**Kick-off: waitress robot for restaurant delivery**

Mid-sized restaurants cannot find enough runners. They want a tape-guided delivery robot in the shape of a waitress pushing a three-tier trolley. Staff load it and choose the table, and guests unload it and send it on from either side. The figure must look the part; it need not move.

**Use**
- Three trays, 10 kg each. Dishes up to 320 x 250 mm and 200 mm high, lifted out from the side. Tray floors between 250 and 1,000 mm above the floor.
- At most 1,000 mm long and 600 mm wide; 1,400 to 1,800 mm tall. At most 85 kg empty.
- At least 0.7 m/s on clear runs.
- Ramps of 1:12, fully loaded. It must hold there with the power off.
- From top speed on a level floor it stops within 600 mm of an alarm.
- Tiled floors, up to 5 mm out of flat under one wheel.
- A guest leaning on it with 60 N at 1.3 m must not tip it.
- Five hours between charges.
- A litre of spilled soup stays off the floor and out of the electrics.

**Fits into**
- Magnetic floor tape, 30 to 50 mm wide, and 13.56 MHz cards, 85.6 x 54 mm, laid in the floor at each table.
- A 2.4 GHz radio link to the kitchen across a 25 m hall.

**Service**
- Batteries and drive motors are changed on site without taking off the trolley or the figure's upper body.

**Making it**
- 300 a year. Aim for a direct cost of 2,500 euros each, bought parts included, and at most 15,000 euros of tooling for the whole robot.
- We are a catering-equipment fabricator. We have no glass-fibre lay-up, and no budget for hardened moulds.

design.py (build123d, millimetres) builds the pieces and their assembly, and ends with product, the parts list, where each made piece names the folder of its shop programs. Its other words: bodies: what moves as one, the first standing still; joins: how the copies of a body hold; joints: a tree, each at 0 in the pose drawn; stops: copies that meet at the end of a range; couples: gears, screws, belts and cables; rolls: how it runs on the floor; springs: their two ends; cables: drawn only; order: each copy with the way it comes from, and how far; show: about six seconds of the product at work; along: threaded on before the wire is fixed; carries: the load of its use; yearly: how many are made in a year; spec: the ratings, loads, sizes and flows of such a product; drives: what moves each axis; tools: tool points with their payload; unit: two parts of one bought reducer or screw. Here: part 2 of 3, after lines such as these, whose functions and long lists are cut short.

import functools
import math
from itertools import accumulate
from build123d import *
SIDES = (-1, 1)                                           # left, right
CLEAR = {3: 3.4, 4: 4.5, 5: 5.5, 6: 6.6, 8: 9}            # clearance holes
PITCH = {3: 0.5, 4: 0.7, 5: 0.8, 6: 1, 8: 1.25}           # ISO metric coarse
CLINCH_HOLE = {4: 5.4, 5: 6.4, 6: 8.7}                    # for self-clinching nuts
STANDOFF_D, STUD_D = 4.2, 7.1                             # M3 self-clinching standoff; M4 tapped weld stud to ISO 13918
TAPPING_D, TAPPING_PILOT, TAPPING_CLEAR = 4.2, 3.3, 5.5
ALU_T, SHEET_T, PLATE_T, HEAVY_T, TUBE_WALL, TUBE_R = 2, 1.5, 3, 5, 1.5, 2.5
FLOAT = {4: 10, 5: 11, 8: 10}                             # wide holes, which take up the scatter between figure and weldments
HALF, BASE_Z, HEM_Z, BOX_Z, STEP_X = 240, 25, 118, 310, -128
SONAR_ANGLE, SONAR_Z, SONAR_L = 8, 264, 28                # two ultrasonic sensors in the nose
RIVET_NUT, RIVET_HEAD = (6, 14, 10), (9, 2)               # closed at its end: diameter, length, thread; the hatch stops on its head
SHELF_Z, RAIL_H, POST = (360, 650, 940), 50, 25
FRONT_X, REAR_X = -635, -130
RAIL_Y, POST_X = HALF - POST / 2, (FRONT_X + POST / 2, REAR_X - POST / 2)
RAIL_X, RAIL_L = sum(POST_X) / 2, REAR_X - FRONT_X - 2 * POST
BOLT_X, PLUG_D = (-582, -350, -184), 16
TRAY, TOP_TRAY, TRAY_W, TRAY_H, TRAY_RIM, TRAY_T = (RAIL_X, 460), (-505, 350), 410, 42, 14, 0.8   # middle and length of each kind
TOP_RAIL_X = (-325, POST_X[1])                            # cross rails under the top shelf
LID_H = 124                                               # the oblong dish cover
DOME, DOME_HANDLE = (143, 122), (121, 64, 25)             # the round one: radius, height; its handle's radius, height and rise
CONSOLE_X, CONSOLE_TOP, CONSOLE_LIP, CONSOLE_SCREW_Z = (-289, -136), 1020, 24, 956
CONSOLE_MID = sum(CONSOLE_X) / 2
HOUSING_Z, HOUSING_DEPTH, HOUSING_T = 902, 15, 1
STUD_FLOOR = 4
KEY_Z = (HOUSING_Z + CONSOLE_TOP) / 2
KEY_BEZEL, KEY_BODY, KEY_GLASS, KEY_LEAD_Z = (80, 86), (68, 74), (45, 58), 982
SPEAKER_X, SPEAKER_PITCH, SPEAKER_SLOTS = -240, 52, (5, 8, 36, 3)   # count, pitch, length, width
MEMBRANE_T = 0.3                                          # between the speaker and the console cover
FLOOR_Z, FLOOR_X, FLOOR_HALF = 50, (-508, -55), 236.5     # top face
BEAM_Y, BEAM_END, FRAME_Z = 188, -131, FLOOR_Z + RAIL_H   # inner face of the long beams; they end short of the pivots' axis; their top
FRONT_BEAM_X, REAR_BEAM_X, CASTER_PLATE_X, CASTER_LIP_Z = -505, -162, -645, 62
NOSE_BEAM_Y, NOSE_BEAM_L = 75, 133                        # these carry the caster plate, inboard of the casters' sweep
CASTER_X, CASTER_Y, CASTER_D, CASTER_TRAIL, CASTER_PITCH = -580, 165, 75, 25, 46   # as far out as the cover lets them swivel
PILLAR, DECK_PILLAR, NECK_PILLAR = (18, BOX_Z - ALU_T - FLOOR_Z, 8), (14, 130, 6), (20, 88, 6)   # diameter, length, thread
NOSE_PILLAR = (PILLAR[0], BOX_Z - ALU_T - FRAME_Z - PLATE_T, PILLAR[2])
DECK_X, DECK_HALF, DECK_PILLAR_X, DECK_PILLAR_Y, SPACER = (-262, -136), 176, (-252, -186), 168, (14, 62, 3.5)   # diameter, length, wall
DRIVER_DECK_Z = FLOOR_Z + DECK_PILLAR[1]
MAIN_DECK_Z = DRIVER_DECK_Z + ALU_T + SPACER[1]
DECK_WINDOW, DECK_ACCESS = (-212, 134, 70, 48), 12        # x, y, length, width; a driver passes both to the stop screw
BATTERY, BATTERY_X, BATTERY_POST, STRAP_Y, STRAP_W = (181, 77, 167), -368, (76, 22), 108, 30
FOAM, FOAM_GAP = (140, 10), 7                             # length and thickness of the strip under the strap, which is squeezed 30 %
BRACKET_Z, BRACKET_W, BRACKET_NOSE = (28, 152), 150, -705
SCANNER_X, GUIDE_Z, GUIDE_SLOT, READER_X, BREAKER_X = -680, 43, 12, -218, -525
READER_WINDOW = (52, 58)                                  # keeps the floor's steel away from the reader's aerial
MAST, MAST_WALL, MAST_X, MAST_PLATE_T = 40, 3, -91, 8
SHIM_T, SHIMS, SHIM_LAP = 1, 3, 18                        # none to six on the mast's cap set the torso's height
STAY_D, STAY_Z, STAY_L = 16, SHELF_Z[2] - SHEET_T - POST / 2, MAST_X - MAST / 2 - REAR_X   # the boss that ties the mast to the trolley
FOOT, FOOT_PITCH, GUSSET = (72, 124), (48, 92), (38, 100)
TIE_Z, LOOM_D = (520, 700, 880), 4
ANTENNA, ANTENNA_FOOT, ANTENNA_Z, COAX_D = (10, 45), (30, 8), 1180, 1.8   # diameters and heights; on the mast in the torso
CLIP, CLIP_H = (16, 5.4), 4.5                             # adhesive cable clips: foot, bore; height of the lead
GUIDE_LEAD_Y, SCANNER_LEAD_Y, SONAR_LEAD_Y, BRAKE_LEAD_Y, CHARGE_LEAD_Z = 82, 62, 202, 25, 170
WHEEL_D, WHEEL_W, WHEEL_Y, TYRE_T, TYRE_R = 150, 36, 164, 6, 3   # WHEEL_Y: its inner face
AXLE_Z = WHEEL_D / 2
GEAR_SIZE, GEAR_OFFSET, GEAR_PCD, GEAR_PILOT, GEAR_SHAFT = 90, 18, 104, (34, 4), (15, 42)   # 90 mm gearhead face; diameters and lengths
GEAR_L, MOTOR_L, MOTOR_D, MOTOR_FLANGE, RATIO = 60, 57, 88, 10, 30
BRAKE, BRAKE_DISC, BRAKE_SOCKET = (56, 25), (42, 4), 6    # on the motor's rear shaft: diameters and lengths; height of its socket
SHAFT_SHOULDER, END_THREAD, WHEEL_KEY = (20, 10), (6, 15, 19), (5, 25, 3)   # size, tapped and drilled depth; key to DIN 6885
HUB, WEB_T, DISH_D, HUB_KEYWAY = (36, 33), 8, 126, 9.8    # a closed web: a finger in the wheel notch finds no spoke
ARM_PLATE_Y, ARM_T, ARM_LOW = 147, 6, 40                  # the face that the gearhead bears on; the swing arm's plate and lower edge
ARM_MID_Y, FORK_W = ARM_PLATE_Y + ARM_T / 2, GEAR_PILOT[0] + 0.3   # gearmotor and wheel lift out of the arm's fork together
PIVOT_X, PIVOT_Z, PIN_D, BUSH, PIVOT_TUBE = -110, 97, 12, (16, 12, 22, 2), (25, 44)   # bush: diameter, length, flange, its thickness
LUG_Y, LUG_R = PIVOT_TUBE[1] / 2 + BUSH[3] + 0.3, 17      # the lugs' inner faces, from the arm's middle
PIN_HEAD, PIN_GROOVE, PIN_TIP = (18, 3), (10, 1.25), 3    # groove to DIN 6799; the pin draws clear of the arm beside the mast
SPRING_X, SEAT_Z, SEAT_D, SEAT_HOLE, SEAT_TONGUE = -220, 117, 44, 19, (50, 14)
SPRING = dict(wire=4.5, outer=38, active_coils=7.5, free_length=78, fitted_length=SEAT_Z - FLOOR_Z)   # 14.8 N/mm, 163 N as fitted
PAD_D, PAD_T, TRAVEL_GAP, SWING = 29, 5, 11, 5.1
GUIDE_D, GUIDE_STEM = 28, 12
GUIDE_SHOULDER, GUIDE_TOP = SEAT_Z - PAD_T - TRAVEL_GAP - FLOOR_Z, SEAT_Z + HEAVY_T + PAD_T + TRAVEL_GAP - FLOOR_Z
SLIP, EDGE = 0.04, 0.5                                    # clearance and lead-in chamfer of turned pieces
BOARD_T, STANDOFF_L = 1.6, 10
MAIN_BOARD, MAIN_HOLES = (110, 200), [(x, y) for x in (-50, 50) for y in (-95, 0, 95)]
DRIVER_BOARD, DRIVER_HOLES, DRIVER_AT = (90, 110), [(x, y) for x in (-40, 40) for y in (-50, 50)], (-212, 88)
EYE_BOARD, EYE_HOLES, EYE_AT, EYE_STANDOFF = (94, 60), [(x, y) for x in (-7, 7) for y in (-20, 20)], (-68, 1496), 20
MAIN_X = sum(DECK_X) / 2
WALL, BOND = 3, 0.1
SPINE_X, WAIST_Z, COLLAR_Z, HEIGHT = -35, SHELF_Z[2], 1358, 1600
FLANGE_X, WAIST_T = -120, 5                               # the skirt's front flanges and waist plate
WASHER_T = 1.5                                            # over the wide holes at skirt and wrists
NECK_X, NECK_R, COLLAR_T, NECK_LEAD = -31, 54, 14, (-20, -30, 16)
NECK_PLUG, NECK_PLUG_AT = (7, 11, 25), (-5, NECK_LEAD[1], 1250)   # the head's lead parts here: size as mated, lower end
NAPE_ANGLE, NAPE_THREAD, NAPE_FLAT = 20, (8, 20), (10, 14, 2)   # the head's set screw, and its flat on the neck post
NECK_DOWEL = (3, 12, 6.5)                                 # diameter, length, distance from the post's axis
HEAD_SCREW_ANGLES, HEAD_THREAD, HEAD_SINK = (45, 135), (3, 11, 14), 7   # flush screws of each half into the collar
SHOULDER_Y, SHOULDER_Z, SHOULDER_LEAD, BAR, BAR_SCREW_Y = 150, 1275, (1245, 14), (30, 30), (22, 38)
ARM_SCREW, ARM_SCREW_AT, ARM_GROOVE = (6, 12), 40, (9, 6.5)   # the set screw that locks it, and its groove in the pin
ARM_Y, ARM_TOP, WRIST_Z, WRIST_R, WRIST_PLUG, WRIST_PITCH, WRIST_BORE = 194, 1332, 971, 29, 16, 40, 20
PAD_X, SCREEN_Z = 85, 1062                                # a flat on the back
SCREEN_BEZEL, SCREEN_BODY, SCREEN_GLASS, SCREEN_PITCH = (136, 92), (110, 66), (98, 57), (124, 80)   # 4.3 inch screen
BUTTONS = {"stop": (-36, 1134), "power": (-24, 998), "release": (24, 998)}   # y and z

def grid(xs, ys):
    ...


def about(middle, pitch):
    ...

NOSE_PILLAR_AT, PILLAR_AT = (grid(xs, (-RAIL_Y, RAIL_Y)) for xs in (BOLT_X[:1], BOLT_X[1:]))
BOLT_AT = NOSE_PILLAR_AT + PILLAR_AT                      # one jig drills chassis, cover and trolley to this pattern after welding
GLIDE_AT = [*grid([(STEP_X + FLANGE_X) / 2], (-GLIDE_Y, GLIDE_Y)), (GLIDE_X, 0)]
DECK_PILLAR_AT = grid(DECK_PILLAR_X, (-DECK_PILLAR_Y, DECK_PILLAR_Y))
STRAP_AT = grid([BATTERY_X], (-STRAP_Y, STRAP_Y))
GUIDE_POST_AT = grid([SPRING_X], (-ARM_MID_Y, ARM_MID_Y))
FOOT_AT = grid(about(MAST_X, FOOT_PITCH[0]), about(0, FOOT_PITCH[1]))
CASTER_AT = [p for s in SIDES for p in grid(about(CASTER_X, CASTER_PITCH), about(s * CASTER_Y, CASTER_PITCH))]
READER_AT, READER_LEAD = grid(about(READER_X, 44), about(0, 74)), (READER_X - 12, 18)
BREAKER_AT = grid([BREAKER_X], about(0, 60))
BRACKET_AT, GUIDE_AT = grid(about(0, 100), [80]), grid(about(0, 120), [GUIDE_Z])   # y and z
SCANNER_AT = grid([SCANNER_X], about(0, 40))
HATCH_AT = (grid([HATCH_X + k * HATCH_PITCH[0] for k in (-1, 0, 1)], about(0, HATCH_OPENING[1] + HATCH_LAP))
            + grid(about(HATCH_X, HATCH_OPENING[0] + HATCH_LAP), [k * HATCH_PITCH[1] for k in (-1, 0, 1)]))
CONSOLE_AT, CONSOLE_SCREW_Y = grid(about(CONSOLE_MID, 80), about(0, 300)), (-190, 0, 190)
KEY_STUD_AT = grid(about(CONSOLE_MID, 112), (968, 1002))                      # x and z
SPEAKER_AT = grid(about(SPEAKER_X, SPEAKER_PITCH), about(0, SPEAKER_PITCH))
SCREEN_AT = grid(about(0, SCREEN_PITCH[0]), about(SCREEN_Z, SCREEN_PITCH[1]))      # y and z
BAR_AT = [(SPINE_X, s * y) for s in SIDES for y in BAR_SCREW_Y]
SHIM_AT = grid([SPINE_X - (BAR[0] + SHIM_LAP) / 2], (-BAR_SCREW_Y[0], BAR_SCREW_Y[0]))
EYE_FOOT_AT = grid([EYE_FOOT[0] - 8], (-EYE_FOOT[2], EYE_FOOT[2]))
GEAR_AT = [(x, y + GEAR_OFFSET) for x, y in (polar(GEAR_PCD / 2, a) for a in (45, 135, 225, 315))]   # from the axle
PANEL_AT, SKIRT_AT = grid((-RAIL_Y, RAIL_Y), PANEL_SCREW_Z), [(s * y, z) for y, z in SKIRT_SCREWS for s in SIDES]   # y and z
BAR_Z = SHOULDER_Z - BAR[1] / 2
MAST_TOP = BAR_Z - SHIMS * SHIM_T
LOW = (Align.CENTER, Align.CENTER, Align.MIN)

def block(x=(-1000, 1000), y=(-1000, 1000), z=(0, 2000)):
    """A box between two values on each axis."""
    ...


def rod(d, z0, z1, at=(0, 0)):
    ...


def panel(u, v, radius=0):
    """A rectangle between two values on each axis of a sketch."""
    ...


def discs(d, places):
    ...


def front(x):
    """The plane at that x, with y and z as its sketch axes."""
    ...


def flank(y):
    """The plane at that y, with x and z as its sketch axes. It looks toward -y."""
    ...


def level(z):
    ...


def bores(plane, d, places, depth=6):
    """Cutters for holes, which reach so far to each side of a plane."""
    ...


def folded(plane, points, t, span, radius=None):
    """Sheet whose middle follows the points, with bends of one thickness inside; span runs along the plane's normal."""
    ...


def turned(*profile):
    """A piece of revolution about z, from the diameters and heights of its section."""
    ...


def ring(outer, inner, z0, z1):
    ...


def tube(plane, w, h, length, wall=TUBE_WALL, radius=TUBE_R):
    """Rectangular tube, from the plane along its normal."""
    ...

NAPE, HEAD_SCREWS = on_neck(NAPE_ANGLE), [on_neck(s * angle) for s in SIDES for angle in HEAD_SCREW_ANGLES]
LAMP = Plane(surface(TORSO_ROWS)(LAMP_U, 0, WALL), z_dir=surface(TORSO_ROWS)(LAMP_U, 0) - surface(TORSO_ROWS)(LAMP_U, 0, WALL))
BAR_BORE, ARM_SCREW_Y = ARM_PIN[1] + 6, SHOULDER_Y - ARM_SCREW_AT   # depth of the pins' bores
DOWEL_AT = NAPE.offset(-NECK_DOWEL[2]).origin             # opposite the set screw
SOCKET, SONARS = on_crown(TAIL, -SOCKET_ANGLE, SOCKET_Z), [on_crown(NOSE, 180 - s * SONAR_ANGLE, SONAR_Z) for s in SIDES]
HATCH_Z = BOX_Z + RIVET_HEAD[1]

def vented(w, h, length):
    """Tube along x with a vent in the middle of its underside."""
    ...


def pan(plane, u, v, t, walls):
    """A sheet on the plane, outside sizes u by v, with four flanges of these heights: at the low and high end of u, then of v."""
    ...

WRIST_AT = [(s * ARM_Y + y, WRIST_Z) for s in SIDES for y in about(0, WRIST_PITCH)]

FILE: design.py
def make_key_housing():
    """Its face lies on z = 0, with the key's middle at the origin."""
    with BuildPart() as part:
        add(pan(Plane.XY, about(0, CONSOLE_X[1] - CONSOLE_X[0]), about(0, CONSOLE_TOP - HOUSING_Z), HOUSING_T, [HOUSING_DEPTH] * 4))
        extrude(panel(about(0, KEY_BODY[0] + 1), about(0, KEY_BODY[1] + 1), 3), amount=HOUSING_T, mode=Mode.SUBTRACT)
    return part.part


# ------------------------------------------------------------------ chassis, decks and mast
def make_floor():
    with BuildPart() as part:
        with BuildSketch(level(FLOOR_Z - PLATE_T)) as sketch:
            add(panel(FLOOR_X, (-FLOOR_HALF, FLOOR_HALF)))
            for x, y in ((BEAM_END + 5, BEAM_Y), (PIVOT_X + LUG_R + 10, ARM_PLATE_Y - 40)):
                add([panel((x, 0), (s * y, s * 300)) for s in SIDES], mode=Mode.SUBTRACT)
            fillet(sketch.vertices(), 4)
            add([panel(about(BATTERY_X, 170), (s * (STRAP_Y + 18), s * (BEAM_Y - 12)), 15) for s in SIDES], mode=Mode.SUBTRACT)
            add(panel(about(BATTERY_X, 140), about(0, 110), 15), mode=Mode.SUBTRACT)
            add([discs(FLOAT[8], PILLAR_AT), discs(CLEAR[8], FOOT_AT + GUIDE_POST_AT), discs(CLEAR[6], DECK_PILLAR_AT + STRAP_AT),
                 discs(CLEAR[4], READER_AT), panel(about(READER_X, READER_WINDOW[0]), about(0, READER_WINDOW[1]), 6)], mode=Mode.SUBTRACT)
        extrude(amount=PLATE_T)
    return part.part


def make_long_beam():
    return tube(front(FLOOR_X[0]), POST, RAIL_H, BEAM_END - FLOOR_X[0])


def make_front_beam():
    return vented(RAIL_H, POST, 2 * BEAM_Y)


def make_nose_beam():
    return tube(front(FRONT_BEAM_X - NOSE_BEAM_L), POST, POST, NOSE_BEAM_L)


def make_rear_beam():
    return vented(POST, POST, 2 * BEAM_Y)


def make_caster_plate():
    x, z = CASTER_PLATE_X + PLATE_T / 2, FRAME_Z + PLATE_T / 2
    with BuildPart() as part:
        add(folded(Plane.XZ, [(x, CASTER_LIP_Z), (x, z), (FRONT_BEAM_X + POST - 8, z)], PLATE_T, (-FLOOR_HALF, FLOOR_HALF)))
        add(bores(level(z), CLINCH_HOLE[6], CASTER_AT) + bores(level(z), FLOAT[8], NOSE_PILLAR_AT), mode=Mode.SUBTRACT)
        add(bores(level(z), CLINCH_HOLE[5], BREAKER_AT) + bores(front(x), CLINCH_HOLE[5], BRACKET_AT), mode=Mode.SUBTRACT)
    return part.part


def make_pivot_lug():
    x0, x1 = REAR_BEAM_X + POST, PIVOT_X + LUG_R
    with BuildPart() as part:
        with BuildSketch(flank(HEAVY_T / 2)) as sketch:
            add(panel((x0, x1), (FLOOR_Z, PIVOT_Z + LUG_R)))
            fillet(sketch.vertices().group_by(Axis.Y)[-1], LUG_R - 2)
            add(discs(PIN_D, [(PIVOT_X, PIVOT_Z)]), mode=Mode.SUBTRACT)
        extrude(amount=HEAVY_T)
    return part.part


def make_battery_tray():
    room = 2 * (2 * SHEET_T + 0.5)
    return pan(level(FLOOR_Z), about(BATTERY_X, BATTERY[0] + room), about(0, 2 * BATTERY[1] + room), SHEET_T, [25] * 4)


BATTERY_Z = FLOOR_Z + SHEET_T
STRAP_Z = BATTERY_Z + BATTERY[2] + FOAM_GAP


def make_battery_strap():
    low, high, y = DRIVER_DECK_Z + PLATE_T / 2, STRAP_Z + PLATE_T / 2, BATTERY[1] + 4
    with BuildPart() as part:
        add(folded(Plane.YZ, [(-STRAP_Y - 12, low), (-y, low), (-y, high), (y, high), (y, low), (STRAP_Y + 12, low)], PLATE_T,
                   about(BATTERY_X, STRAP_W)))
        add(bores(level(low), CLEAR[6], STRAP_AT), mode=Mode.SUBTRACT)
    return part.part


def make_sensor_bracket():
    x, z = CASTER_PLATE_X - ALU_T / 2, BRACKET_Z[1] - ALU_T / 2
    with BuildPart() as part:
        add(folded(Plane.XZ, [(x, BRACKET_Z[0]), (x, z), (BRACKET_NOSE, z)], ALU_T, about(0, BRACKET_W)))
        add(bores(front(x), CLEAR[5], BRACKET_AT) + bores(level(z), CLEAR[3], SCANNER_AT), mode=Mode.SUBTRACT)
        with BuildSketch(front(x)):
            with Locations(*GUIDE_AT):
                SlotOverall(GUIDE_SLOT, CLEAR[4], rotation=90)
        extrude(amount=ALU_T, both=True, mode=Mode.SUBTRACT)
    return part.part


def tapped_hole(d, tapped, drilled):
    """The room of a blind tapped hole, from z = 0 down."""
    core = round(d - PITCH[d] + 0.01, 1)
    return turned((0, 0), (d, 0), (d, -tapped), (core, -tapped), (core, -drilled), (0, -drilled - 0.3 * core))


def pillar_thread(d):
    return d, 3 * d, 3 * d + 4


def pillar(d, length, thread):
    with BuildPart() as part:
        Cylinder(d / 2, length, align=LOW)
        chamfer(part.edges().filter_by(GeomType.CIRCLE), EDGE)
        add([end * tapped_hole(*pillar_thread(thread)) for end in (Pos(0, 0, length), Rot(180, 0, 0))], mode=Mode.SUBTRACT)
    return part.part


def make_cover_pillar():
    return pillar(*PILLAR)


def make_nose_pillar():
    return pillar(*NOSE_PILLAR)


def make_deck_pillar():
    return pillar(*DECK_PILLAR)


NAPE_FLAT_AT = NAPE.origin.Z - BAR_Z - BAR[1]


def make_neck_post():
    """The set screw's flat looks toward +y; the lip above it keeps the head from lifting off."""
    (d, length, thread), (width, long, deep) = NECK_PILLAR, NAPE_FLAT
    with BuildPart() as part:
        Cylinder(d / 2, length, align=LOW)
        chamfer(part.edges().filter_by(GeomType.CIRCLE), EDGE)
        add([Rot(180, 0, 0) * tapped_hole(*pillar_thread(thread)), rod(NECK_DOWEL[0] + 0.1, 0, NECK_DOWEL[1] / 2 + 1, (0, -NECK_DOWEL[2]))],
            mode=Mode.SUBTRACT)
        with BuildSketch(flank(d / 2)):
            with Locations((0, NAPE_FLAT_AT)):
                SlotOverall(long, width, rotation=90)
        extrude(amount=deep, mode=Mode.SUBTRACT)
    return part.part


def make_deck_spacer():
    return ring(SPACER[0], SPACER[0] - 2 * SPACER[2], 0, SPACER[1])


def on_driver(side, x, y):
    return DRIVER_AT[0] + side * x, side * (DRIVER_AT[1] + y)


DRIVER_STANDOFF_AT = [on_driver(s, *p) for s in SIDES for p in DRIVER_HOLES]
MAIN_STANDOFF_AT = [(MAIN_X + x, y) for x, y in MAIN_HOLES]


def deck(standoffs, windows):
    with BuildPart() as part:
        with BuildSketch():
            add(panel(DECK_X, (-DECK_HALF, DECK_HALF), 6))
            add([discs(CLEAR[6], DECK_PILLAR_AT), discs(STANDOFF_D, standoffs), *windows], mode=Mode.SUBTRACT)
        extrude(amount=ALU_T)
    return part.part


def make_driver_deck():
    return deck(DRIVER_STANDOFF_AT, [panel(about(DRIVER_AT[0], 60), about(0, 50), 10), discs(DECK_ACCESS, GUIDE_POST_AT)])


def make_main_deck():
    x, y, length, width = DECK_WINDOW
    return deck(MAIN_STANDOFF_AT, [panel(about(x, length), about(s * y, width), 10) for s in SIDES])


MAST_Z = FLOOR_Z + MAST_PLATE_T, MAST_TOP - MAST_PLATE_T


def make_mast():
    """The stay's screw goes in through the rear wall and clamps the front one."""
    with BuildPart() as part:
        add(tube(Plane.XY, MAST, MAST, MAST_Z[1] - MAST_Z[0], MAST_WALL, 1))
        at = [(0, STAY_Z - MAST_Z[0])]
        add(bores(front(-MAST / 2), FLOAT[8], at) + bores(front(MAST / 2), PLUG_D, at), mode=Mode.SUBTRACT)
    return part.part


def make_mast_foot():
    with BuildPart() as part:
        with BuildSketch(level(FLOOR_Z)):
            add(panel(about(MAST_X, FOOT[0]), about(0, FOOT[1]), 6))
            add([discs(CLEAR[8], FOOT_AT), discs(12, [(MAST_X, 0)])], mode=Mode.SUBTRACT)
        extrude(amount=MAST_PLATE_T)
    return part.part


def make_mast_gusset():
    (w, h), toe = GUSSET, 6
    with BuildPart() as part:
        with BuildSketch(front(-HEAVY_T / 2)):
            Polygon((toe, 0), (w, 0), (w, toe), (toe, h), (0, h), (0, toe), align=None)
        extrude(amount=HEAVY_T)
    return part.part


def make_mast_cap():
    x0, x1, y0, y1 = MAST_X - MAST / 2 - 2, SPINE_X + BAR[0] / 2 + 3, MAST / 2 + 5, BAR_SCREW_Y[1] + 10
    with BuildPart() as part:
        with BuildSketch(level(MAST_Z[1])) as sketch:
            Polygon((x0, -y0), (x1 - BAR[0] - 6, -y1), (x1, -y1), (x1, y1), (x1 - BAR[0] - 6, y1), (x0, y0), align=None)
            fillet(sketch.vertices(), 4)
            add([discs(5, BAR_AT + SHIM_AT), discs(12, [(NECK_X, 0), (MAST_X, 0)])], mode=Mode.SUBTRACT)
        extrude(amount=MAST_PLATE_T)
    return part.part


def make_mast_shim():
    """The fitter gauges the cap from the tail deck, and screws on as many as bring the shoulder bar to its height."""
    x0, x1 = about(SPINE_X, BAR[0])
    with BuildPart() as part:
        with BuildSketch():
            add(panel((x0 - SHIM_LAP, x1), about(0, 2 * BAR_SCREW_Y[1] + SHIM_LAP), 4))
            add([discs(CLEAR[5], BAR_AT + SHIM_AT), discs(12, [(NECK_X, 0)])], mode=Mode.SUBTRACT)
        extrude(amount=SHIM_T)
    return part.part


# ------------------------------------------------------------------ drive and suspension
ARM_END_X = SPRING_X + SPRING["outer"] / 2 + 5


def make_swing_arm():
    """The gearhead's pilot lies in the bottom of the fork, and its four screws run into the tapped holes."""
    half, high = GEAR_SIZE / 2 + 2, AXLE_Z + GEAR_OFFSET + GEAR_SIZE / 2 + 2
    with BuildPart() as part:
        with BuildSketch(flank(ARM_T / 2)) as sketch:
            Polygon((-half, ARM_LOW), (half, ARM_LOW), (half, high), (-half, high), (PIVOT_X + 15, SEAT_Z), (ARM_END_X, SEAT_Z),
                    (ARM_END_X, PIVOT_Z - 5), (PIVOT_X - 10, 2 * PIVOT_Z - SEAT_Z), (PIVOT_X + 25, 2 * PIVOT_Z - SEAT_Z),
                    (-half, ARM_LOW + 22), align=None)
            add([panel(about(0, FORK_W), (AXLE_Z, high)), discs(FORK_W, [(0, AXLE_Z)])], mode=Mode.SUBTRACT)
            fillet([v for v in sketch.vertices() if v.X > ARM_END_X and abs(v.Y - AXLE_Z) > 1], 6)
            add([discs(PIVOT_TUBE[0] + 0.3, [(PIVOT_X, PIVOT_Z)]), discs(6, [(x, AXLE_Z + z) for x, z in GEAR_AT])], mode=Mode.SUBTRACT)
        extrude(amount=ARM_T)
    return part.part


def make_spring_seat():
    with BuildPart() as part:
        with BuildSketch() as sketch:
            Circle(SEAT_D / 2)
            add(panel((0, SEAT_TONGUE[0]), about(0, SEAT_TONGUE[1])))
            fillet([v for v in sketch.vertices() if v.X > 0 and abs(v.Y) > 1], 4)
            Circle(SEAT_HOLE / 2, mode=Mode.SUBTRACT)
        extrude(amount=HEAVY_T)
    return part.part


def make_pivot_tube():
    with BuildPart() as part:
        add(ring(PIVOT_TUBE[0], BUSH[0], *about(0, PIVOT_TUBE[1])))
        chamfer(part.edges().filter_by(GeomType.CIRCLE), EDGE)
    return part.part


PIN_GRIP = 2 * (LUG_Y + HEAVY_T) + 0.8                    # with room for the scatter of welded lugs


def make_pivot_pin():
    d, (head, high), (groove, wide) = PIN_D - SLIP, PIN_HEAD, PIN_GROOVE
    end = PIN_GRIP + wide + PIN_TIP
    return turned((0, -high), (head - 1, -high), (head, EDGE - high), (head, 0), (d, 0), (d, PIN_GRIP), (groove, PIN_GRIP),
                  (groove, PIN_GRIP + wide), (d, PIN_GRIP + wide), (d, end - 1), (d - 2, end), (0, end))


def make_guide_post():
    with BuildPart() as part:
        add(turned((0, 0), (GUIDE_D - 1, 0), (GUIDE_D, EDGE), (GUIDE_D, GUIDE_SHOULDER - EDGE), (GUIDE_D - 1, GUIDE_SHOULDER),
                   (GUIDE_STEM, GUIDE_SHOULDER), (GUIDE_STEM, GUIDE_TOP - EDGE), (GUIDE_STEM - 1, GUIDE_TOP), (0, GUIDE_TOP)))
        add([Pos(0, 0, GUIDE_TOP) * tapped_hole(*pillar_thread(6)), Rot(180, 0, 0) * tapped_hole(*pillar_thread(8))], mode=Mode.SUBTRACT)
    return part.part


def make_spring():
    """The room of the coils, as fitted."""
    return ring(SPRING["outer"], SPRING["outer"] - 2 * SPRING["wire"], 0, SPRING["fitted_length"])


def make_stop_pad():
    return ring(PAD_D, SEAT_HOLE, 0, PAD_T)


# ------------------------------------------------------------------ boards
def board(size, holes):
    with BuildPart() as part:
        with BuildSketch():
            RectangleRounded(*size, 3)
            add(discs(3.2, holes), mode=Mode.SUBTRACT)
        extrude(amount=BOARD_T)
    return part.part


def make_main_board():
    return board(MAIN_BOARD, MAIN_HOLES)


def make_driver_board():
    return board(DRIVER_BOARD, DRIVER_HOLES)


def make_eye_board():
    return board(EYE_BOARD, EYE_HOLES)


# ------------------------------------------------------------------ bought parts
def unit(*solids, less=()):
    with BuildPart() as part:
        add(list(solids))
        if less:
            add(list(less), mode=Mode.SUBTRACT)
    return part.part


def slab(w, h, z0, z1, radius, at=(0, 0)):
    with BuildPart() as part:
        extrude(level(z0) * panel(about(at[0], w), about(at[1], h), radius), amount=z1 - z0)
    return part.part


def hexagon(across, z0, z1):
    with BuildPart() as part:
        with BuildSketch(level(z0)):
            RegularPolygon(across / 2, 6, major_radius=False)
        extrude(amount=z1 - z0)
    return part.part


def shank(d, length):
    tip = min(0.12 * d, 0.6)
    return (0, -length), (d - 2 * tip, -length), (d, tip - length), (d, 0)


@functools.cache
def cap_screw(d, length):
    head, key = {4: (7, 3), 5: (8.5, 4), 6: (10, 5), 8: (13, 6)}[d]
    return unit(turned(*shank(d, length), (head, 0), (head, 0.9 * d), (0.9 * head, d), (0, d)), less=[hexagon(key, 0.45 * d, d)])


@functools.cache
def button_screw(d, length):
    head, key, high = *{3: (5.7, 2), 4: (7.6, 2.5), 5: (9.5, 3), 6: (10.5, 4), 8: (14, 5)}[d], 0.55 * d
    return unit(turned(*shank(d, length), (head, 0), (head, 0.15 * high), (0.9 * head, 0.4 * high), (0.68 * head, 0.78 * high),
                       (0.42 * head, high), (0, high)),
                less=[hexagon(key, 0.4 * high, high)])


def sunk_screw(d, length):
    head = 2.24 * d
    return unit(turned(*shank(d, length)[:-1], (d, (d - head) / 2), (head, 0), (0, 0)), less=[hexagon(2 * d / 3, -0.4 * d, 0)])


def tapping_screw(length):
    return unit(turned((0, -length), (0.8, -length), (TAPPING_D, 3.4 - length), (TAPPING_D, 0), (8, 0), (8, 2), (5.2, 3.5), (0, 3.5)),
                less=[block((-2, 2), (-0.5, 0.5), (1.6, 4)), block((-0.5, 0.5), (-2, 2), (1.6, 4))])


def set_screw(d, length):
    return unit(turned(*shank(d, length), (0, 0)), less=[hexagon(d / 2, -0.6 * d, 0)])


def lock_nut():
    return unit(hexagon(13, 0, 6.8), turned((0, 6.8), (12.2, 6.8), (10.4, 9.2), (0, 9.2)), less=[rod(8, 0, 10)])


def clinch_nut(d):
    body, high = {4: (7.9, 2), 5: (8.7, 2), 6: (11, 4)}[d]
    return turned((d, -0.9), (CLINCH_HOLE[d], -0.9), (CLINCH_HOLE[d], 0), (body, 0), (body, high), (d, high))


def standoff(length):
    return ring(STANDOFF_D, 3, 0, length)


def make_weld_stud():
    return unit(rod(STUD_D, HOUSING_T, HOUSING_DEPTH), less=[rod(4, STUD_FLOOR, HOUSING_DEPTH)])


def make_e_clip():
    return unit(ring(20, PIN_GROOVE[0], 0, 1.2), less=[block((-4.2, 4.2), (-11, 0), (0, 2))])


def make_rivet_nut():
    """As set, with its head on z = 0."""
    (d, length, thread), (head, high) = RIVET_NUT, RIVET_HEAD
    return turned((0, -length), (d, -length), (d, 0), (head, 0), (head, high), (4, high), (4, -thread), (0, -thread))


def make_bush():
    d, length, flange, t = BUSH
    return turned((PIN_D, -length), (d - 1, -length), (d, EDGE - length), (d, 0), (flange, 0), (flange, t), (PIN_D, t))


MOTOR_FACE, ROTOR_D, MOTOR_PLUG_AT = -GEAR_L, 44, -GEAR_L - 25
MOTOR_END = MOTOR_FACE - MOTOR_L
BRAKE_PLUG_AT, DISC_AT = MOTOR_END - BRAKE[1] / 2, MOTOR_END - BRAKE[1] + 5


def make_gearhead():
    """From its mounting face, about the output shaft."""
    return unit(slab(GEAR_SIZE, GEAR_SIZE, MOTOR_FACE, 0, 6, (0, GEAR_OFFSET)), rod(GEAR_PILOT[0], 0, GEAR_PILOT[1]),
                less=[rod(SHAFT_SHOULDER[0] + 0.1, -50, GEAR_PILOT[1]), rod(28, MOTOR_FACE, -44), rod(9, MOTOR_FACE, -44, (0, GEAR_OFFSET)),
                      *(rod(CLEAR[6], MOTOR_FACE, 0, at) for at in GEAR_AT)])


def make_wheel_key():
    size, length, depth = WHEEL_KEY
    with BuildPart() as part:
        with BuildSketch(flank(GEAR_SHAFT[0] / 2 - depth + size)):
            with Locations((0, (SHAFT_SHOULDER[1] + GEAR_SHAFT[1]) / 2)):
                SlotOverall(length, size, rotation=90)
        extrude(amount=size)
    return part.part


def make_gearhead_shaft():
    d, end, (collar, shoulder) = GEAR_SHAFT[0] - SLIP / 2, GEAR_SHAFT[1], SHAFT_SHOULDER
    return unit(turned((0, -56), (27, -56), (27, -45), (collar, -45), (collar, shoulder), (d, shoulder), (d, end - 1), (d - 2, end), (0, end)),
                less=[make_wheel_key(), Pos(0, 0, end) * tapped_hole(*END_THREAD)])


RIM_D, RIM, HUB_END = WHEEL_D - 2 * TYRE_T, (WHEEL_Y - ARM_PLATE_Y, WHEEL_Y + WHEEL_W - ARM_PLATE_Y), SHAFT_SHOULDER[1] + HUB[1]


def make_wheel_hub():
    (z0, z1), (w0, w1), d, start = RIM, about(sum(RIM) / 2, WEB_T), GEAR_SHAFT[0], SHAFT_SHOULDER[1]
    return unit(turned((d + 1, start), (HUB[0], start), (HUB[0], w0), (DISH_D, w0), (DISH_D, z0), (RIM_D, z0), (RIM_D, z1), (DISH_D, z1),
                       (DISH_D, w1), (HUB[0], w1), (HUB[0], HUB_END), (d, HUB_END), (d, start + EDGE)),
                less=[block(about(0, WHEEL_KEY[0]), (0, HUB_KEYWAY), (start, HUB_END))])


def make_tyre():
    with BuildPart() as part:
        add(ring(WHEEL_D, RIM_D, *RIM))
        fillet(part.edges().filter_by(GeomType.CIRCLE).group_by(SortBy.RADIUS)[-1], TYRE_R)
    return part.part


def make_motor():
    at, back, end = (0, GEAR_OFFSET), MOTOR_FACE - MOTOR_FLANGE, MOTOR_END
    return unit(slab(GEAR_SIZE, GEAR_SIZE, back, MOTOR_FACE, 6, at), rod(MOTOR_D, end, back, at),
                block((-18, 18), (GEAR_OFFSET + 38, GEAR_OFFSET + 49), about(MOTOR_PLUG_AT, 24)),
                less=[rod(ROTOR_D + 1, end + 10, back, at), rod(8.1, end, MOTOR_FACE, at),
                      *(rod(CLEAR[6], back, MOTOR_FACE, hole) for hole in GEAR_AT)])


def make_brake():
    """As released. Without current its springs clamp the disc."""
    at, end, top = (0, GEAR_OFFSET), MOTOR_END - BRAKE[1], GEAR_OFFSET + BRAKE[0] / 2
    return unit(rod(BRAKE[0], end, MOTOR_END, at), block((-6, 6), (top - 2, top + BRAKE_SOCKET), about(BRAKE_PLUG_AT, 10)),
                less=[rod(9, end, MOTOR_END, at), rod(BRAKE_DISC[0] + 2, *about(DISC_AT, BRAKE_DISC[1] + 0.3), at)])


def make_rotor():
    """With the brake's disc on its rear end."""
    return unit(rod(ROTOR_D, MOTOR_END + 10.5, MOTOR_FACE - 10.5), rod(8, DISC_AT, -45), rod(BRAKE_DISC[0], *about(DISC_AT, BRAKE_DISC[1])))


def make_caster_plate_top():
    return unit(slab(60, 60, FRAME_Z - 2.5, FRAME_Z, 6), rod(46, FRAME_Z - 9, FRAME_Z),
                less=[rod(12, 0, FRAME_Z - 3), *bores(level(FRAME_Z), CLEAR[6], grid(*[about(0, CASTER_PITCH)] * 2))])


def make_caster_fork():
    top, axle = FRAME_Z - 9.1, (CASTER_TRAIL, CASTER_D / 2)
    with BuildPart() as part:
        with BuildSketch(Plane.XZ) as side:
            Polygon((-20, top), (-20, top - 10), (axle[0] - 10, axle[1] - 11), (axle[0] + 11, axle[1] - 11), (20, top), align=None)
            fillet(side.vertices().group_by(Axis.Y)[0], 8)
        extrude(amount=16, both=True)
        add(block(y=(-13.5, 13.5), z=(0, top - 3)), mode=Mode.SUBTRACT)
        add([rod(46, top - 3, top), rod(11.9, top, FRAME_Z - 3.1), Plane.XZ * rod(8, -17, 17, axle)])
    return part.part


def make_caster_wheel():
    with BuildPart() as part:
        add(ring(CASTER_D, 8.1, -12.5, 12.5))
        fillet(part.edges().filter_by(GeomType.CIRCLE).group_by(SortBy.RADIUS)[-1], 5)
        add(ring(18, 8.1, -13.3, 13.3))
        add([ring(58, 24, s * 4, s * 13) for s in SIDES], mode=Mode.SUBTRACT)
    return part.part


def make_battery():
    (length, width, high), (x, y) = BATTERY, BATTERY_POST
    return unit(slab(length, width, 0, high, 3), *(slab(12, 12, high, high + 4, 1, (s * x, y)) for s in SIDES))


def make_breaker():
    return unit(slab(30, 74, 0, 4, 6), slab(30, 44, 0, 30, 3), rod(9, 30, 35), *(rod(6, 30, 42, (0, s * 14)) for s in SIDES),
                less=[rod(CLEAR[5], 0, 4, (0, y)) for _, y in BREAKER_AT])


def make_scanner():
    return unit(slab(50, 50, 0, 33, 5), turned((0, 33), (46, 33), (41, 66), (37, 70), (0, 70)),
                less=[rod(3, 0, 8, (0, y)) for _, y in SCANNER_AT])


def make_guide_sensor():
    return unit(block((-25, 0), (-90, 90), (-15, 15)), less=[front(0) * rod(4, -10, 0, (y, 0)) for y, _ in GUIDE_AT])


def make_reader():
    return unit(slab(60, 90, -18, 0, 5), less=[rod(4, -10, 0, (x - READER_X, y)) for x, y in READER_AT])


def make_screen():
    return unit(slab(*SCREEN_BEZEL, 0, 6, 5), slab(*SCREEN_BODY, -18, 0, 4),
                less=[slab(*SCREEN_GLASS, 4.5, 6, 1), *(rod(3, 0, 5, (y, z - SCREEN_Z)) for y, z in SCREEN_AT)])


def make_stop_button():
    return turned((0, -38), (20, -38), (20, -16), (22, -16), (22, 0), (27, 0), (27, 2), (18, 2), (18, 6), (32, 6), (32, 9), (26, 12),
                  (0, 13))


def make_push_button():
    return turned((0, -32), (19, -32), (19, -16), (22, -16), (22, 0), (25, 0), (24, 2), (17, 2), (17, 1.5), (0, 1.5))


def make_socket():
    return turned((0, -22), (19, -22), (19, -12), (22, -12), (22, 0), (26, 0), (25, 1.5), (18, 1.5), (18, -9), (0, -9))


def make_sonar():
    return turned((0, -SONAR_L), (20, -SONAR_L), (20, -14), (22, -14), (22, 0), (26, 0), (25, 1.5), (17, 1.5), (17, 1), (0, 1))


def make_panel_nut():
    return unit(hexagon(25, -3, 0), less=[rod(22, -3, 0)])


def make_key():
    return unit(slab(*KEY_BEZEL, -3, 0, 4), slab(*KEY_BODY, 0, 10, 3), less=[slab(*KEY_GLASS, -3, -1.5, 3)])


def make_speaker():
    return unit(slab(62, 62, -6, 0, 6), turned((0, -26), (32, -26), (32, -16), (54, -6), (0, -6)),
                less=[turned((0, -10), (16, -10), (52, 0), (0, 0)), *(rod(3, -6, 0, (x - SPEAKER_X, y)) for x, y in SPEAKER_AT)])


def make_speaker_membrane():
    return unit(slab(62, 62, 0, MEMBRANE_T, 6), less=[rod(CLEAR[3], -1, 1, (x - SPEAKER_X, y)) for x, y in SPEAKER_AT])


def make_lamp():
    return unit(turned((0, 0), (5.8, 0), (5.8, 1), (5, 1), (5, 6.1), (4.3, 7.4), (2.5, 8.3), (0, 8.6)),
                block((-1.5, 1.5), (-0.25, 0.25), (-4, 0)))


def make_antenna():
    (d, high), (foot, t) = ANTENNA, ANTENNA_FOOT
    return turned((0, 0), (foot, 0), (foot, t), (d, t), (d, high - 1), (d - 2, high), (0, high))


def make_neck_plug():
    """Plug and socket, as mated."""
    width, depth, length = NECK_PLUG
    return slab(width, depth, 0, length, 1)


def make_hole_plug():
    return turned((13, -6), (PLUG_D - 1, -6), (PLUG_D + 0.8, -TUBE_WALL - 0.6), (PLUG_D + 0.8, -TUBE_WALL - 0.05),
                  (PLUG_D - 0.1, -TUBE_WALL - 0.05), (PLUG_D - 0.1, 0),
                  (20, 0), (19, 1.5), (12, 3), (0, 3.4), (0, 1), (13, 1))


def make_grommet():
    d = SHOULDER_LEAD[1]
    return turned((d - 3, 1.5), (d + 3, 1.5), (d + 3, 0), (d, 0), (d, -4), (d - 1, -5), (d - 3, -5))


def make_cable_tie():
    wide = MAST + 2 * LOOM_D + 1
    return unit(slab(MAST + 2.4, wide + 2.4, 0, 4.8, 2), block((MAST / 2 + 1, MAST / 2 + 6), (-4, 4), (-1, 5.8)),
                less=[slab(MAST, wide, -1, 6, 0.8)])


def make_cable_clip():
    """The lead runs along x."""
    (foot, bore), along_x = CLIP, Plane((0, 0, CLIP_H), z_dir=(1, 0, 0))
    return unit(slab(foot, foot, 0, 1.5, 2), along_x * rod(bore + 2.4, -4, 4), less=[along_x * rod(bore, -5, 5)])


def make_foam():
    """At its free thickness."""
    return unit(block(about(0, STRAP_W), about(0, FOAM[0]), (-FOAM[1], 0)))


def dish(steps, t):
    """A thin vessel through rounded rectangles (length, width, corner, z), open at the first."""
    way = math.copysign(t, steps[0][3] - steps[-1][3])
    with BuildPart() as part:
        for less, mode in ((0, Mode.ADD), (t, Mode.SUBTRACT)):
            for k, (length, width, corner, z) in enumerate(steps):
                with BuildSketch(level(z + (way if less and k == len(steps) - 1 else 0))):
                    RectangleRounded(length - 2 * less, width - 2 * less, corner - less)
            loft(ruled=len(steps) < 4, mode=mode)
    return part.part

def tray(length):
    u, v = length - 2 * TRAY_RIM, TRAY_W - 2 * TRAY_RIM
    with BuildPart() as part:
        add(dish([(u, v, 14, TRAY_T), (u - 14, v - 14, 14, 5 - TRAY_H), (u - 24, v - 24, 12, -TRAY_H)], TRAY_T))
        add(slab(length, TRAY_W, 0, 3.5, 24) - slab(length - 7, TRAY_W - 7, TRAY_T, 4, 20.5) - slab(u - 1, v - 1, -1, 4, 13.5))
    return part.part


def make_dish_cover():
    return dish([(344, 256, 60, 0), (330, 242, 60, 42), (296, 208, 58, 84), (256, 168, 52, 112), (212, 124, 42, LID_H)], TRAY_T)


def make_cover_handle():
    with BuildPart() as part:
        with BuildLine(Plane.XZ):
            path = FilletPolyline((-30, 0), (-30, 32), (30, 32), (30, 0), radius=18)
        with BuildSketch(Plane((-30, 0, 0))):
            Ellipse(4, 7)
        sweep()
    return part.part


def dome(less):
    radius, high = DOME
    with BuildPart() as part:
        with BuildSketch(Plane.XZ):
            with BuildLine():
                Spline((radius - less, 0), (0.9 * radius - less, 0.56 * high), (0.55 * radius, 0.92 * high - less), (0, high - less),
                       tangents=((0, 1), (-1, 0)))
                Polyline((radius - less, 0), (0, 0), (0, high - less))
            make_face()
        revolve(axis=Axis.Z)
    return part.part


def make_dome_cover():
    return unit(dome(0), less=[dome(TRAY_T)])


def make_dome_handle():
    """A loop on the flank that faces the console."""
    x, z, rise = DOME_HANDLE
    return unit(Pos(x, 0, z) * Rot(0, 90 - rise, 0) * make_cover_handle(), less=[Rot(0, 0, 90) * dome(0)])


# ------------------------------------------------------------------ where each copy stands; left before right
UP, DOWN, FORE, AFT, LEFT, RIGHT = (0, 0, 1), (0, 0, -1), (-1, 0, 0), (1, 0, 0), (0, -1, 0), (0, 1, 0)
HERE = [Location()]


def aim(origin, way, x_dir=None):
    return Plane(origin, x_dir=x_dir, z_dir=way).location


def standing(places, z, way=UP):
    return [aim((x, y, z), way) for x, y in places]


def lying(places, x, way):
    """Along x, at places given by y and z."""
    return [aim((x, y, z), way, (0, 1, 0)) for y, z in places]


def on_axle(*ys, places=((0, 0),)):
    """On both sides, so far from the middle, with z pointing out and y up."""
    return [aim((0, s * y, AXLE_Z), (0, s, 0), (-s, 0, 0)) * Pos(*at) for s in SIDES for y in ys for at in places]


def on_pivot(*ends):
    """On both pivots, so far outward of the arm's middle and pointing outward (1) or inward (-1)."""
    return [aim((PIVOT_X, s * (ARM_MID_Y + y), PIVOT_Z), (0, s * way, 0), (-s * way, 0, 0)) for s in SIDES for y, way in ends]


def on_key(depth, places=((CONSOLE_MID, KEY_Z),)):
    return [aim((x, s * (HALF + HOUSING_DEPTH - depth), z), (0, -s, 0), (s, 0, 0)) for s in SIDES for x, z in places]


QUARTER = Rot(0, 0, 90)
CASTERS = [(CASTER_X, s * CASTER_Y) for s in SIDES]
EYE_FACE = aim((EYE_AT[0] + ALU_T - EYE_STANDOFF, 0, EYE_AT[1]), FORE, (0, -1, 0))
ON_SPINE = [Pos(SPINE_X, 0, 0) * Rot(0, 0, 90 - 90 * s) for s in SIDES]
TRAY_FLOOR = TRAY_T - TRAY_H
TAIL_SAG, NOSE_SAG = 0.45, 0.1                            # a flat nut inside the curved wall
PLACES = {
    "Floor": HERE, "Battery tray": HERE, "Caster plate": HERE,
    "Long beam": [Pos(0, s * (BEAM_Y + POST / 2), FLOOR_Z + RAIL_H / 2) for s in SIDES],
    "Front beam": [Pos(FRONT_BEAM_X + POST / 2, 0, FLOOR_Z + RAIL_H / 2) * Rot(0, 90, 0) * QUARTER],
    "Nose beam": [Pos(0, s * NOSE_BEAM_Y, FRAME_Z - POST / 2) for s in SIDES],
    "Rear beam": [Pos(REAR_BEAM_X + POST / 2, 0, FLOOR_Z + POST / 2) * Rot(0, 90, 0) * QUARTER],
    "Pivot lug": [Pos(0, s * ARM_MID_Y + k * (LUG_Y + HEAVY_T / 2), 0) for s in SIDES for k in SIDES],
    "Caster nut": standing(CASTER_AT, FRAME_Z + PLATE_T), "Caster screw": standing(CASTER_AT, FRAME_Z - 2.5, DOWN),
    "Caster": [Pos(*at) for at in CASTERS], "Caster fork": [Pos(*at) for at in CASTERS],
    "Caster wheel": [aim((x + CASTER_TRAIL, y, CASTER_D / 2), RIGHT) for x, y in CASTERS],
    "Swing arm": [Pos(0, s * ARM_MID_Y, 0) for s in SIDES], "Spring seat": standing(GUIDE_POST_AT, SEAT_Z),
    "Pivot tube": on_pivot((0, 1)), "Bush": on_pivot((PIVOT_TUBE[1] / 2, 1), (-PIVOT_TUBE[1] / 2, -1)),
    "Pivot pin": on_pivot((-LUG_Y - HEAVY_T, 1)), "Pin clip": on_pivot((PIN_GRIP - LUG_Y - HEAVY_T + 0.025, 1)),
    "Guide post": standing(GUIDE_POST_AT, FLOOR_Z), "Spring": standing(GUIDE_POST_AT, FLOOR_Z),
    "Stop pad": [Pos(x, y, z) for x, y in GUIDE_POST_AT for z in (SEAT_Z - PAD_T, SEAT_Z + HEAVY_T)],
    "Stop washer": standing(GUIDE_POST_AT, FLOOR_Z + GUIDE_TOP), "Stop screw": standing(GUIDE_POST_AT, FLOOR_Z + GUIDE_TOP + 2),
    "Gearhead": on_axle(ARM_PLATE_Y), "Gearhead shaft": on_axle(ARM_PLATE_Y), "Motor": on_axle(ARM_PLATE_Y),
    "Motor rotor": on_axle(ARM_PLATE_Y, places=[(0, GEAR_OFFSET)]), "Brake": on_axle(ARM_PLATE_Y),
    "Gearhead screw": [at * Rot(180, 0, 0) for at in on_axle(ARM_PLATE_Y - GEAR_L - MOTOR_FLANGE, places=GEAR_AT)],
    "Wheel key": on_axle(ARM_PLATE_Y), "Wheel hub": on_axle(ARM_PLATE_Y), "Tyre": on_axle(ARM_PLATE_Y),
    "Wheel washer": on_axle(ARM_PLATE_Y + HUB_END), "Wheel lock washer": on_axle(ARM_PLATE_Y + HUB_END + 2),
    "Wheel screw": on_axle(ARM_PLATE_Y + HUB_END + 2 + 1.8),
    "Cover pillar": standing(PILLAR_AT, FLOOR_Z), "Nose pillar": standing(NOSE_PILLAR_AT, FRAME_Z + PLATE_T),
    "Floor screw": standing(NOSE_PILLAR_AT, FRAME_Z, DOWN) + standing(PILLAR_AT + GUIDE_POST_AT, FLOOR_Z - PLATE_T, DOWN),
    "Deck pillar": standing(DECK_PILLAR_AT + STRAP_AT, FLOOR_Z),
    "Pillar screw": standing(DECK_PILLAR_AT + STRAP_AT, FLOOR_Z - PLATE_T, DOWN),
    "Battery": [Pos(BATTERY_X, s * BATTERY[1] / 2, BATTERY_Z) * Rot(0, 0, 90 - 90 * s) for s in SIDES],
    "Battery strap": HERE, "Strap foam": [Pos(BATTERY_X, 0, STRAP_Z)], "Strap screw": standing(STRAP_AT, DRIVER_DECK_Z + PLATE_T),
    "Breaker nut": standing(BREAKER_AT, FRAME_Z, DOWN), "Bracket nut": lying(BRACKET_AT, CASTER_PLATE_X + PLATE_T, AFT),
    "Breaker": [Pos(BREAKER_X, 0, FRAME_Z + PLATE_T)], "Breaker screw": standing(BREAKER_AT, FRAME_Z + PLATE_T + 4),
    "Sensor bracket": HERE, "Bracket screw": lying(BRACKET_AT, CASTER_PLATE_X - ALU_T, FORE),
    "Scanner": [Pos(SCANNER_X, 0, BRACKET_Z[1])], "Scanner screw": standing(SCANNER_AT, BRACKET_Z[1] - ALU_T, DOWN),
    "Guide sensor": [Pos(CASTER_PLATE_X - ALU_T, 0, GUIDE_Z)], "Guide screw": lying(GUIDE_AT, CASTER_PLATE_X, AFT),
    "Card reader": [Pos(READER_X, 0, FLOOR_Z - PLATE_T)], "Reader screw": standing(READER_AT, FLOOR_Z),
    "Driver deck": [Pos(0, 0, DRIVER_DECK_Z)], "Main deck": [Pos(0, 0, MAIN_DECK_Z)],
    "Deck spacer": standing(DECK_PILLAR_AT, DRIVER_DECK_Z + ALU_T), "Deck screw": standing(DECK_PILLAR_AT, MAIN_DECK_Z + ALU_T),
    "Driver standoff": standing(DRIVER_STANDOFF_AT, DRIVER_DECK_Z), "Main standoff": standing(MAIN_STANDOFF_AT, MAIN_DECK_Z),
    "Driver board": [Pos(*on_driver(s, 0, 0), DRIVER_DECK_Z + STANDOFF_L) * Rot(0, 0, 90 - 90 * s) for s in SIDES],
    "Main board": [Pos(MAIN_X, 0, MAIN_DECK_Z + STANDOFF_L)],
    "Driver board screw": standing(DRIVER_STANDOFF_AT, DRIVER_DECK_Z + STANDOFF_L + BOARD_T),
    "Main board screw": standing(MAIN_STANDOFF_AT, MAIN_DECK_Z + STANDOFF_L + BOARD_T),
    "Mast": [Pos(MAST_X, 0, MAST_Z[0])], "Mast foot": HERE, "Mast cap": HERE,
    "Mast shim": [Pos(0, 0, MAST_TOP + k * SHIM_T) for k in range(SHIMS)], "Shim screw": standing(SHIM_AT, BAR_Z),
    "Mast gusset": [Pos(MAST_X, s * MAST / 2, MAST_Z[0]) * Rot(0, 0, 90 - 90 * s) for s in SIDES],
    "Foot screw": standing(FOOT_AT, FLOOR_Z - PLATE_T, DOWN), "Foot nut": standing(FOOT_AT, MAST_Z[0]),
    "Cable tie": [Pos(MAST_X, 0, z) for z in TIE_Z], "Mast clip": [aim((MAST_X, -MAST / 2, CHARGE_LEAD_Z), LEFT, AFT)],
    "Antenna": lying([(0, ANTENNA_Z)], MAST_X + MAST / 2, AFT),
    "Nose clip": [Pos(x, y, FRAME_Z + PLATE_T) for x, y in grid((-630, -510), [GUIDE_LEAD_Y]) + [(-510, SCANNER_LEAD_Y)]],
    "Lid clip": [aim((x, y, BOX_Z - ALU_T), DOWN, AFT) for x, y in grid((-560, -400), (-SONAR_LEAD_Y, SONAR_LEAD_Y))],
    "Mast stay": lying([(0, STAY_Z)], REAR_X, AFT), "Stay screw": lying([(0, STAY_Z)], MAST_X - MAST / 2 + MAST_WALL, AFT),
    "Cover wall": HERE, "Cover lid": HERE, "Cover back": HERE, "Tail deck": HERE, "Hatch": HERE,
    "Hatch nut": standing(HATCH_AT, BOX_Z), "Hatch screw": standing(HATCH_AT, HATCH_Z + ALU_T), "Hatch gasket": HERE,
    "Charge socket": [SOCKET.location], "Sonar": [port.location for port in SONARS],
    "Sonar nut": [port.offset(-ALU_T - NOSE_SAG).location for port in SONARS],
    "Panel nut": [SOCKET.offset(-ALU_T - TAIL_SAG).location, *lying(BUTTONS.values(), PAD_X - WALL, AFT)],
    "Front post": [Pos(POST_X[0], s * RAIL_Y, BOX_Z) for s in SIDES], "Rear post": [Pos(POST_X[1], s * RAIL_Y, BOX_Z) for s in SIDES],
    "Bottom rail": [Pos(RAIL_X, s * RAIL_Y, SHELF_Z[0] - RAIL_H / 2) for s in SIDES],
    "Side rail": [Pos(RAIL_X, s * RAIL_Y, z - RAIL_H / 2) for z in SHELF_Z[1:] for s in SIDES],
    "Cross rail": [Pos(x, 0, z - SHEET_T - POST / 2) * QUARTER for z, xs in zip(SHELF_Z, (POST_X, POST_X, TOP_RAIL_X)) for x in xs],
    "Nose band": [Pos(0, 0, z) for z in SHELF_Z], "Shelf": [Pos(0, 0, SHELF_Z[1])], "Top shelf": [Pos(0, 0, SHELF_Z[2])],
    "Bottom shelf": [Pos(0, 0, SHELF_Z[0])], "Nose plate": [Pos(0, 0, SHELF_Z[0])], "Drip pan": HERE,
    "Side kerb": [Pos(0, s * (HALF + SHEET_T / 2), z) for z in SHELF_Z[:2] for s in SIDES],
    "Top kerb": [Pos(0, s * (HALF + SHEET_T / 2), SHELF_Z[2]) for s in SIDES], "Cross kerb": [Pos(0, 0, SHELF_Z[2])],
    "Trolley screw": standing(BOLT_AT, BOX_Z + TUBE_WALL), "Hole plug": standing(BOLT_AT, SHELF_Z[0]),
    "Back panel": HERE, "Panel screw": lying(PANEL_AT, STEP_X, AFT),
    "Console nut": standing(CONSOLE_AT, SHELF_Z[2] - SHEET_T, DOWN), "Console screw": standing(CONSOLE_AT, SHELF_Z[2] + ALU_T),
    "Console base": HERE, "Console cover": HERE,
    "Lip nut": lying(grid(CONSOLE_SCREW_Y, [CONSOLE_SCREW_Z]), CONSOLE_X[0] + 2 * ALU_T, AFT),
    "Lip screw": lying(grid(CONSOLE_SCREW_Y, [CONSOLE_SCREW_Z]), CONSOLE_X[0], FORE),
    "Speaker membrane": [Pos(SPEAKER_X, 0, CONSOLE_TOP - ALU_T - MEMBRANE_T)],
    "Speaker": [Pos(SPEAKER_X, 0, CONSOLE_TOP - ALU_T - MEMBRANE_T)], "Speaker screw": standing(SPEAKER_AT, CONSOLE_TOP),
    "Wrist grommet": lying(grid((-ARM_Y, ARM_Y), [WRIST_Z]), CONSOLE_X[1] - ALU_T, FORE),
    "Key grommet": on_key(HOUSING_DEPTH + ALU_T, [(CONSOLE_MID, KEY_LEAD_Z)]),
    "Key housing": on_key(0), "Touch key": on_key(0), "Key glass": on_key(0),
    "Key stud": on_key(0, KEY_STUD_AT), "Key screw": on_key(HOUSING_DEPTH + ALU_T, KEY_STUD_AT),
    "Skirt left": HERE, "Skirt right": HERE, "Skirt rib": HERE, "Waist plate": HERE,
    "Skirt flange": [Pos((STEP_X + FLANGE_X) / 2, 0, 0) * Rot(0, 0, 90 - 90 * s) for s in SIDES],
    "Skirt insert": lying(SKIRT_AT, STEP_X, FORE), "Skirt washer": lying(SKIRT_AT, REAR_X, FORE),
    "Skirt screw": lying(SKIRT_AT, REAR_X - WASHER_T, FORE), "Skirt glide": standing(GLIDE_AT, HEM_Z),
    "Chest": HERE, "Back": HERE, "Sash": HERE, "Throat lamp": [LAMP.offset(-1.2).location],
    "Shoulder plate": [Pos(0, s * (SHOULDER_Y - WALL / 2), 0) for s in SIDES], "Shoulder bar": [Pos(SPINE_X, 0, SHOULDER_Z)],
    "Bar screw": standing(BAR_AT, BAR_Z + BAR[1]),
    "Flank rib": ON_SPINE, "Shoulder rib": ON_SPINE, "Arm rib": [Pos(0, s * ARM_Y, 0) for s in SIDES],
    "Shoulder pin": [aim((SPINE_X, s * SHOULDER_Y, SHOULDER_Z), (0, -s, 0)) for s in SIDES],
    "Shoulder grommet": [aim((SPINE_X, s * (SHOULDER_Y - WALL), SHOULDER_LEAD[0]), (0, -s, 0)) for s in SIDES],
    "Shoulder screw": standing(grid([SPINE_X], (-ARM_SCREW_Y, ARM_SCREW_Y)), SHOULDER_Z - ARM_GROOVE[0] / 2 - ARM_SCREW[1], DOWN),
    "Screen": lying([(0, SCREEN_Z)], PAD_X, AFT), "Screen glass": lying([(0, SCREEN_Z)], PAD_X, AFT),
    "Screen screw": lying(SCREEN_AT, PAD_X - WALL, FORE),
    "Stop button": lying([BUTTONS["stop"]], PAD_X, AFT), "Power button": lying([BUTTONS["power"]], PAD_X, AFT),
    "Release button": lying([BUTTONS["release"]], PAD_X, AFT),
    "Outer arm left": [Pos(0, -ARM_Y, 0)], "Inner arm left": [Pos(0, -ARM_Y, 0)], "Outer arm right": [Pos(0, ARM_Y, 0)],
    "Inner arm right": [Pos(0, ARM_Y, 0)],
    "Wrist plug": [aim((CONSOLE_X[1], s * ARM_Y, WRIST_Z), AFT, (0, 0, 1)) for s in SIDES],
    "Wrist washer": lying(WRIST_AT, CONSOLE_X[1] - ALU_T, FORE),
    "Wrist screw": lying(WRIST_AT, CONSOLE_X[1] - ALU_T - WASHER_T, FORE),
    "Neck post": [Pos(NECK_X, 0, BAR_Z + BAR[1]) * Rot(0, 0, NAPE_ANGLE - 90)], "Neck screw": standing([(NECK_X, 0)], BAR_Z, DOWN),
    "Neck dowel": [Pos(DOWEL_AT.X, DOWEL_AT.Y, BAR_Z + BAR[1] - NECK_DOWEL[1] / 2)],
    "Neck plug": [Pos(*NECK_PLUG_AT)],
    "Neck collar": [Pos(NECK_X, 0, COLLAR_Z)], "Nape screw": [NAPE.offset(NECK_PILLAR[0] / 2 - NAPE_FLAT[2] + NAPE_THREAD[1]).location],
    "Head screw": [screw.offset(NECK_R - (HEAD_SINK - 2.24 * HEAD_THREAD[0]) / 2).location for screw in HEAD_SCREWS],
    "Head left": HERE, "Head right": HERE, "Crown rib": HERE, "Chin rib": HERE, "Visor": HERE, "Eye bracket": HERE, "Eye board": [EYE_FACE],
    "Collar nut": standing(EYE_FOOT_AT, COLLAR_Z + COLLAR_T + ALU_T), "Collar screw": standing(EYE_FOOT_AT, COLLAR_Z, DOWN),
    "Eye standoff": lying([(u, EYE_AT[1] + v) for u, v in EYE_HOLES], EYE_AT[0] + ALU_T, FORE),
    "Eye screw": [EYE_FACE * Pos(u, v, BOARD_T) for u, v in EYE_HOLES],
    "Tray": [Pos(TRAY[0], 0, z) for z in SHELF_Z[:2]], "Top tray": [Pos(TOP_TRAY[0], 0, SHELF_Z[2])],
    "Dish cover": [Pos(TRAY[0], 0, SHELF_Z[1] + TRAY_FLOOR)], "Cover handle": [Pos(TRAY[0], 0, SHELF_Z[1] + TRAY_FLOOR + LID_H)],
    "Dome cover": [Pos(TOP_TRAY[0], 0, SHELF_Z[2] + TRAY_FLOOR)], "Dome handle": [Pos(TOP_TRAY[0], 0, SHELF_Z[2] + TRAY_FLOOR)],
}


def placed(name, piece):
    return [at * piece for at in PLACES[name]]


if __name__ == "__main__":
    assembly = Compound(children=[
        *placed("Floor", make_floor()),  # Floor
        *placed("Battery tray", make_battery_tray()),  # Battery tray
        *placed("Caster plate", make_caster_plate()),  # Caster plate
        *placed("Long beam", make_long_beam()),  # Long beam
        *placed("Front beam", make_front_beam()),  # Front beam
        *placed("Nose beam", make_nose_beam()),  # Nose beam
        *placed("Rear beam", make_rear_beam()),  # Rear beam
        *placed("Pivot lug", make_pivot_lug()),  # Pivot lug
        *placed("Caster nut", clinch_nut(6)),  # Caster nut
        *placed("Caster screw", button_screw(6, 12)),  # Caster screw
        *placed("Caster", make_caster_plate_top()),  # Caster
        *placed("Caster fork", make_caster_fork()),  # Caster fork
        *placed("Caster wheel", make_caster_wheel()),  # Caster wheel
        *placed("Swing arm", make_swing_arm()),  # Swing arm
        *placed("Spring seat", make_spring_seat()),  # Spring seat
        *placed("Pivot tube", make_pivot_tube()),  # Pivot tube
        *placed("Bush", make_bush()),  # Bush
        *placed("Pivot pin", make_pivot_pin()),  # Pivot pin
        *placed("Pin clip", make_e_clip()),  # Pin clip
        *placed("Guide post", make_guide_post()),  # Guide post
        *placed("Spring", make_spring()),  # Spring
        *placed("Stop pad", make_stop_pad()),  # Stop pad
        *placed("Stop washer", ring(30, 6.4, 0, 2)),  # Stop washer
        *placed("Stop screw", cap_screw(6, 16)),  # Stop screw
        *placed("Gearhead", make_gearhead()),  # Gearhead
        *placed("Gearhead shaft", make_gearhead_shaft()),  # Gearhead shaft
        *placed("Motor", make_motor()),  # Motor
        *placed("Motor rotor", make_rotor()),  # Motor rotor
        *placed("Brake", make_brake()),  # Brake
        *placed("Gearhead screw", cap_screw(6, 80)),  # Gearhead screw
        *placed("Wheel key", make_wheel_key()),  # Wheel key
        *placed("Wheel hub", make_wheel_hub()),  # Wheel hub
        *placed("Tyre", make_tyre()),  # Tyre
        *placed("Wheel washer", ring(24, 6.4, 0, 2)),  # Wheel washer
        *placed("Wheel lock washer", ring(10.8, 6.5, 0, 1.8)),  # Wheel lock washer
        *placed("Wheel screw", button_screw(6, 16)),  # Wheel screw
        *placed("Cover pillar", make_cover_pillar()),  # Cover pillar
        *placed("Nose pillar", make_nose_pillar()),  # Nose pillar
        *placed("Floor screw", cap_screw(8, 20)),  # Floor screw
        *placed("Deck pillar", make_deck_pillar()),  # Deck pillar
        *placed("Pillar screw", cap_screw(6, 16)),  # Pillar screw
        *placed("Battery", make_battery()),  # Battery
        *placed("Battery strap", make_battery_strap()),  # Battery strap
        *placed("Strap foam", make_foam()),  # Strap foam
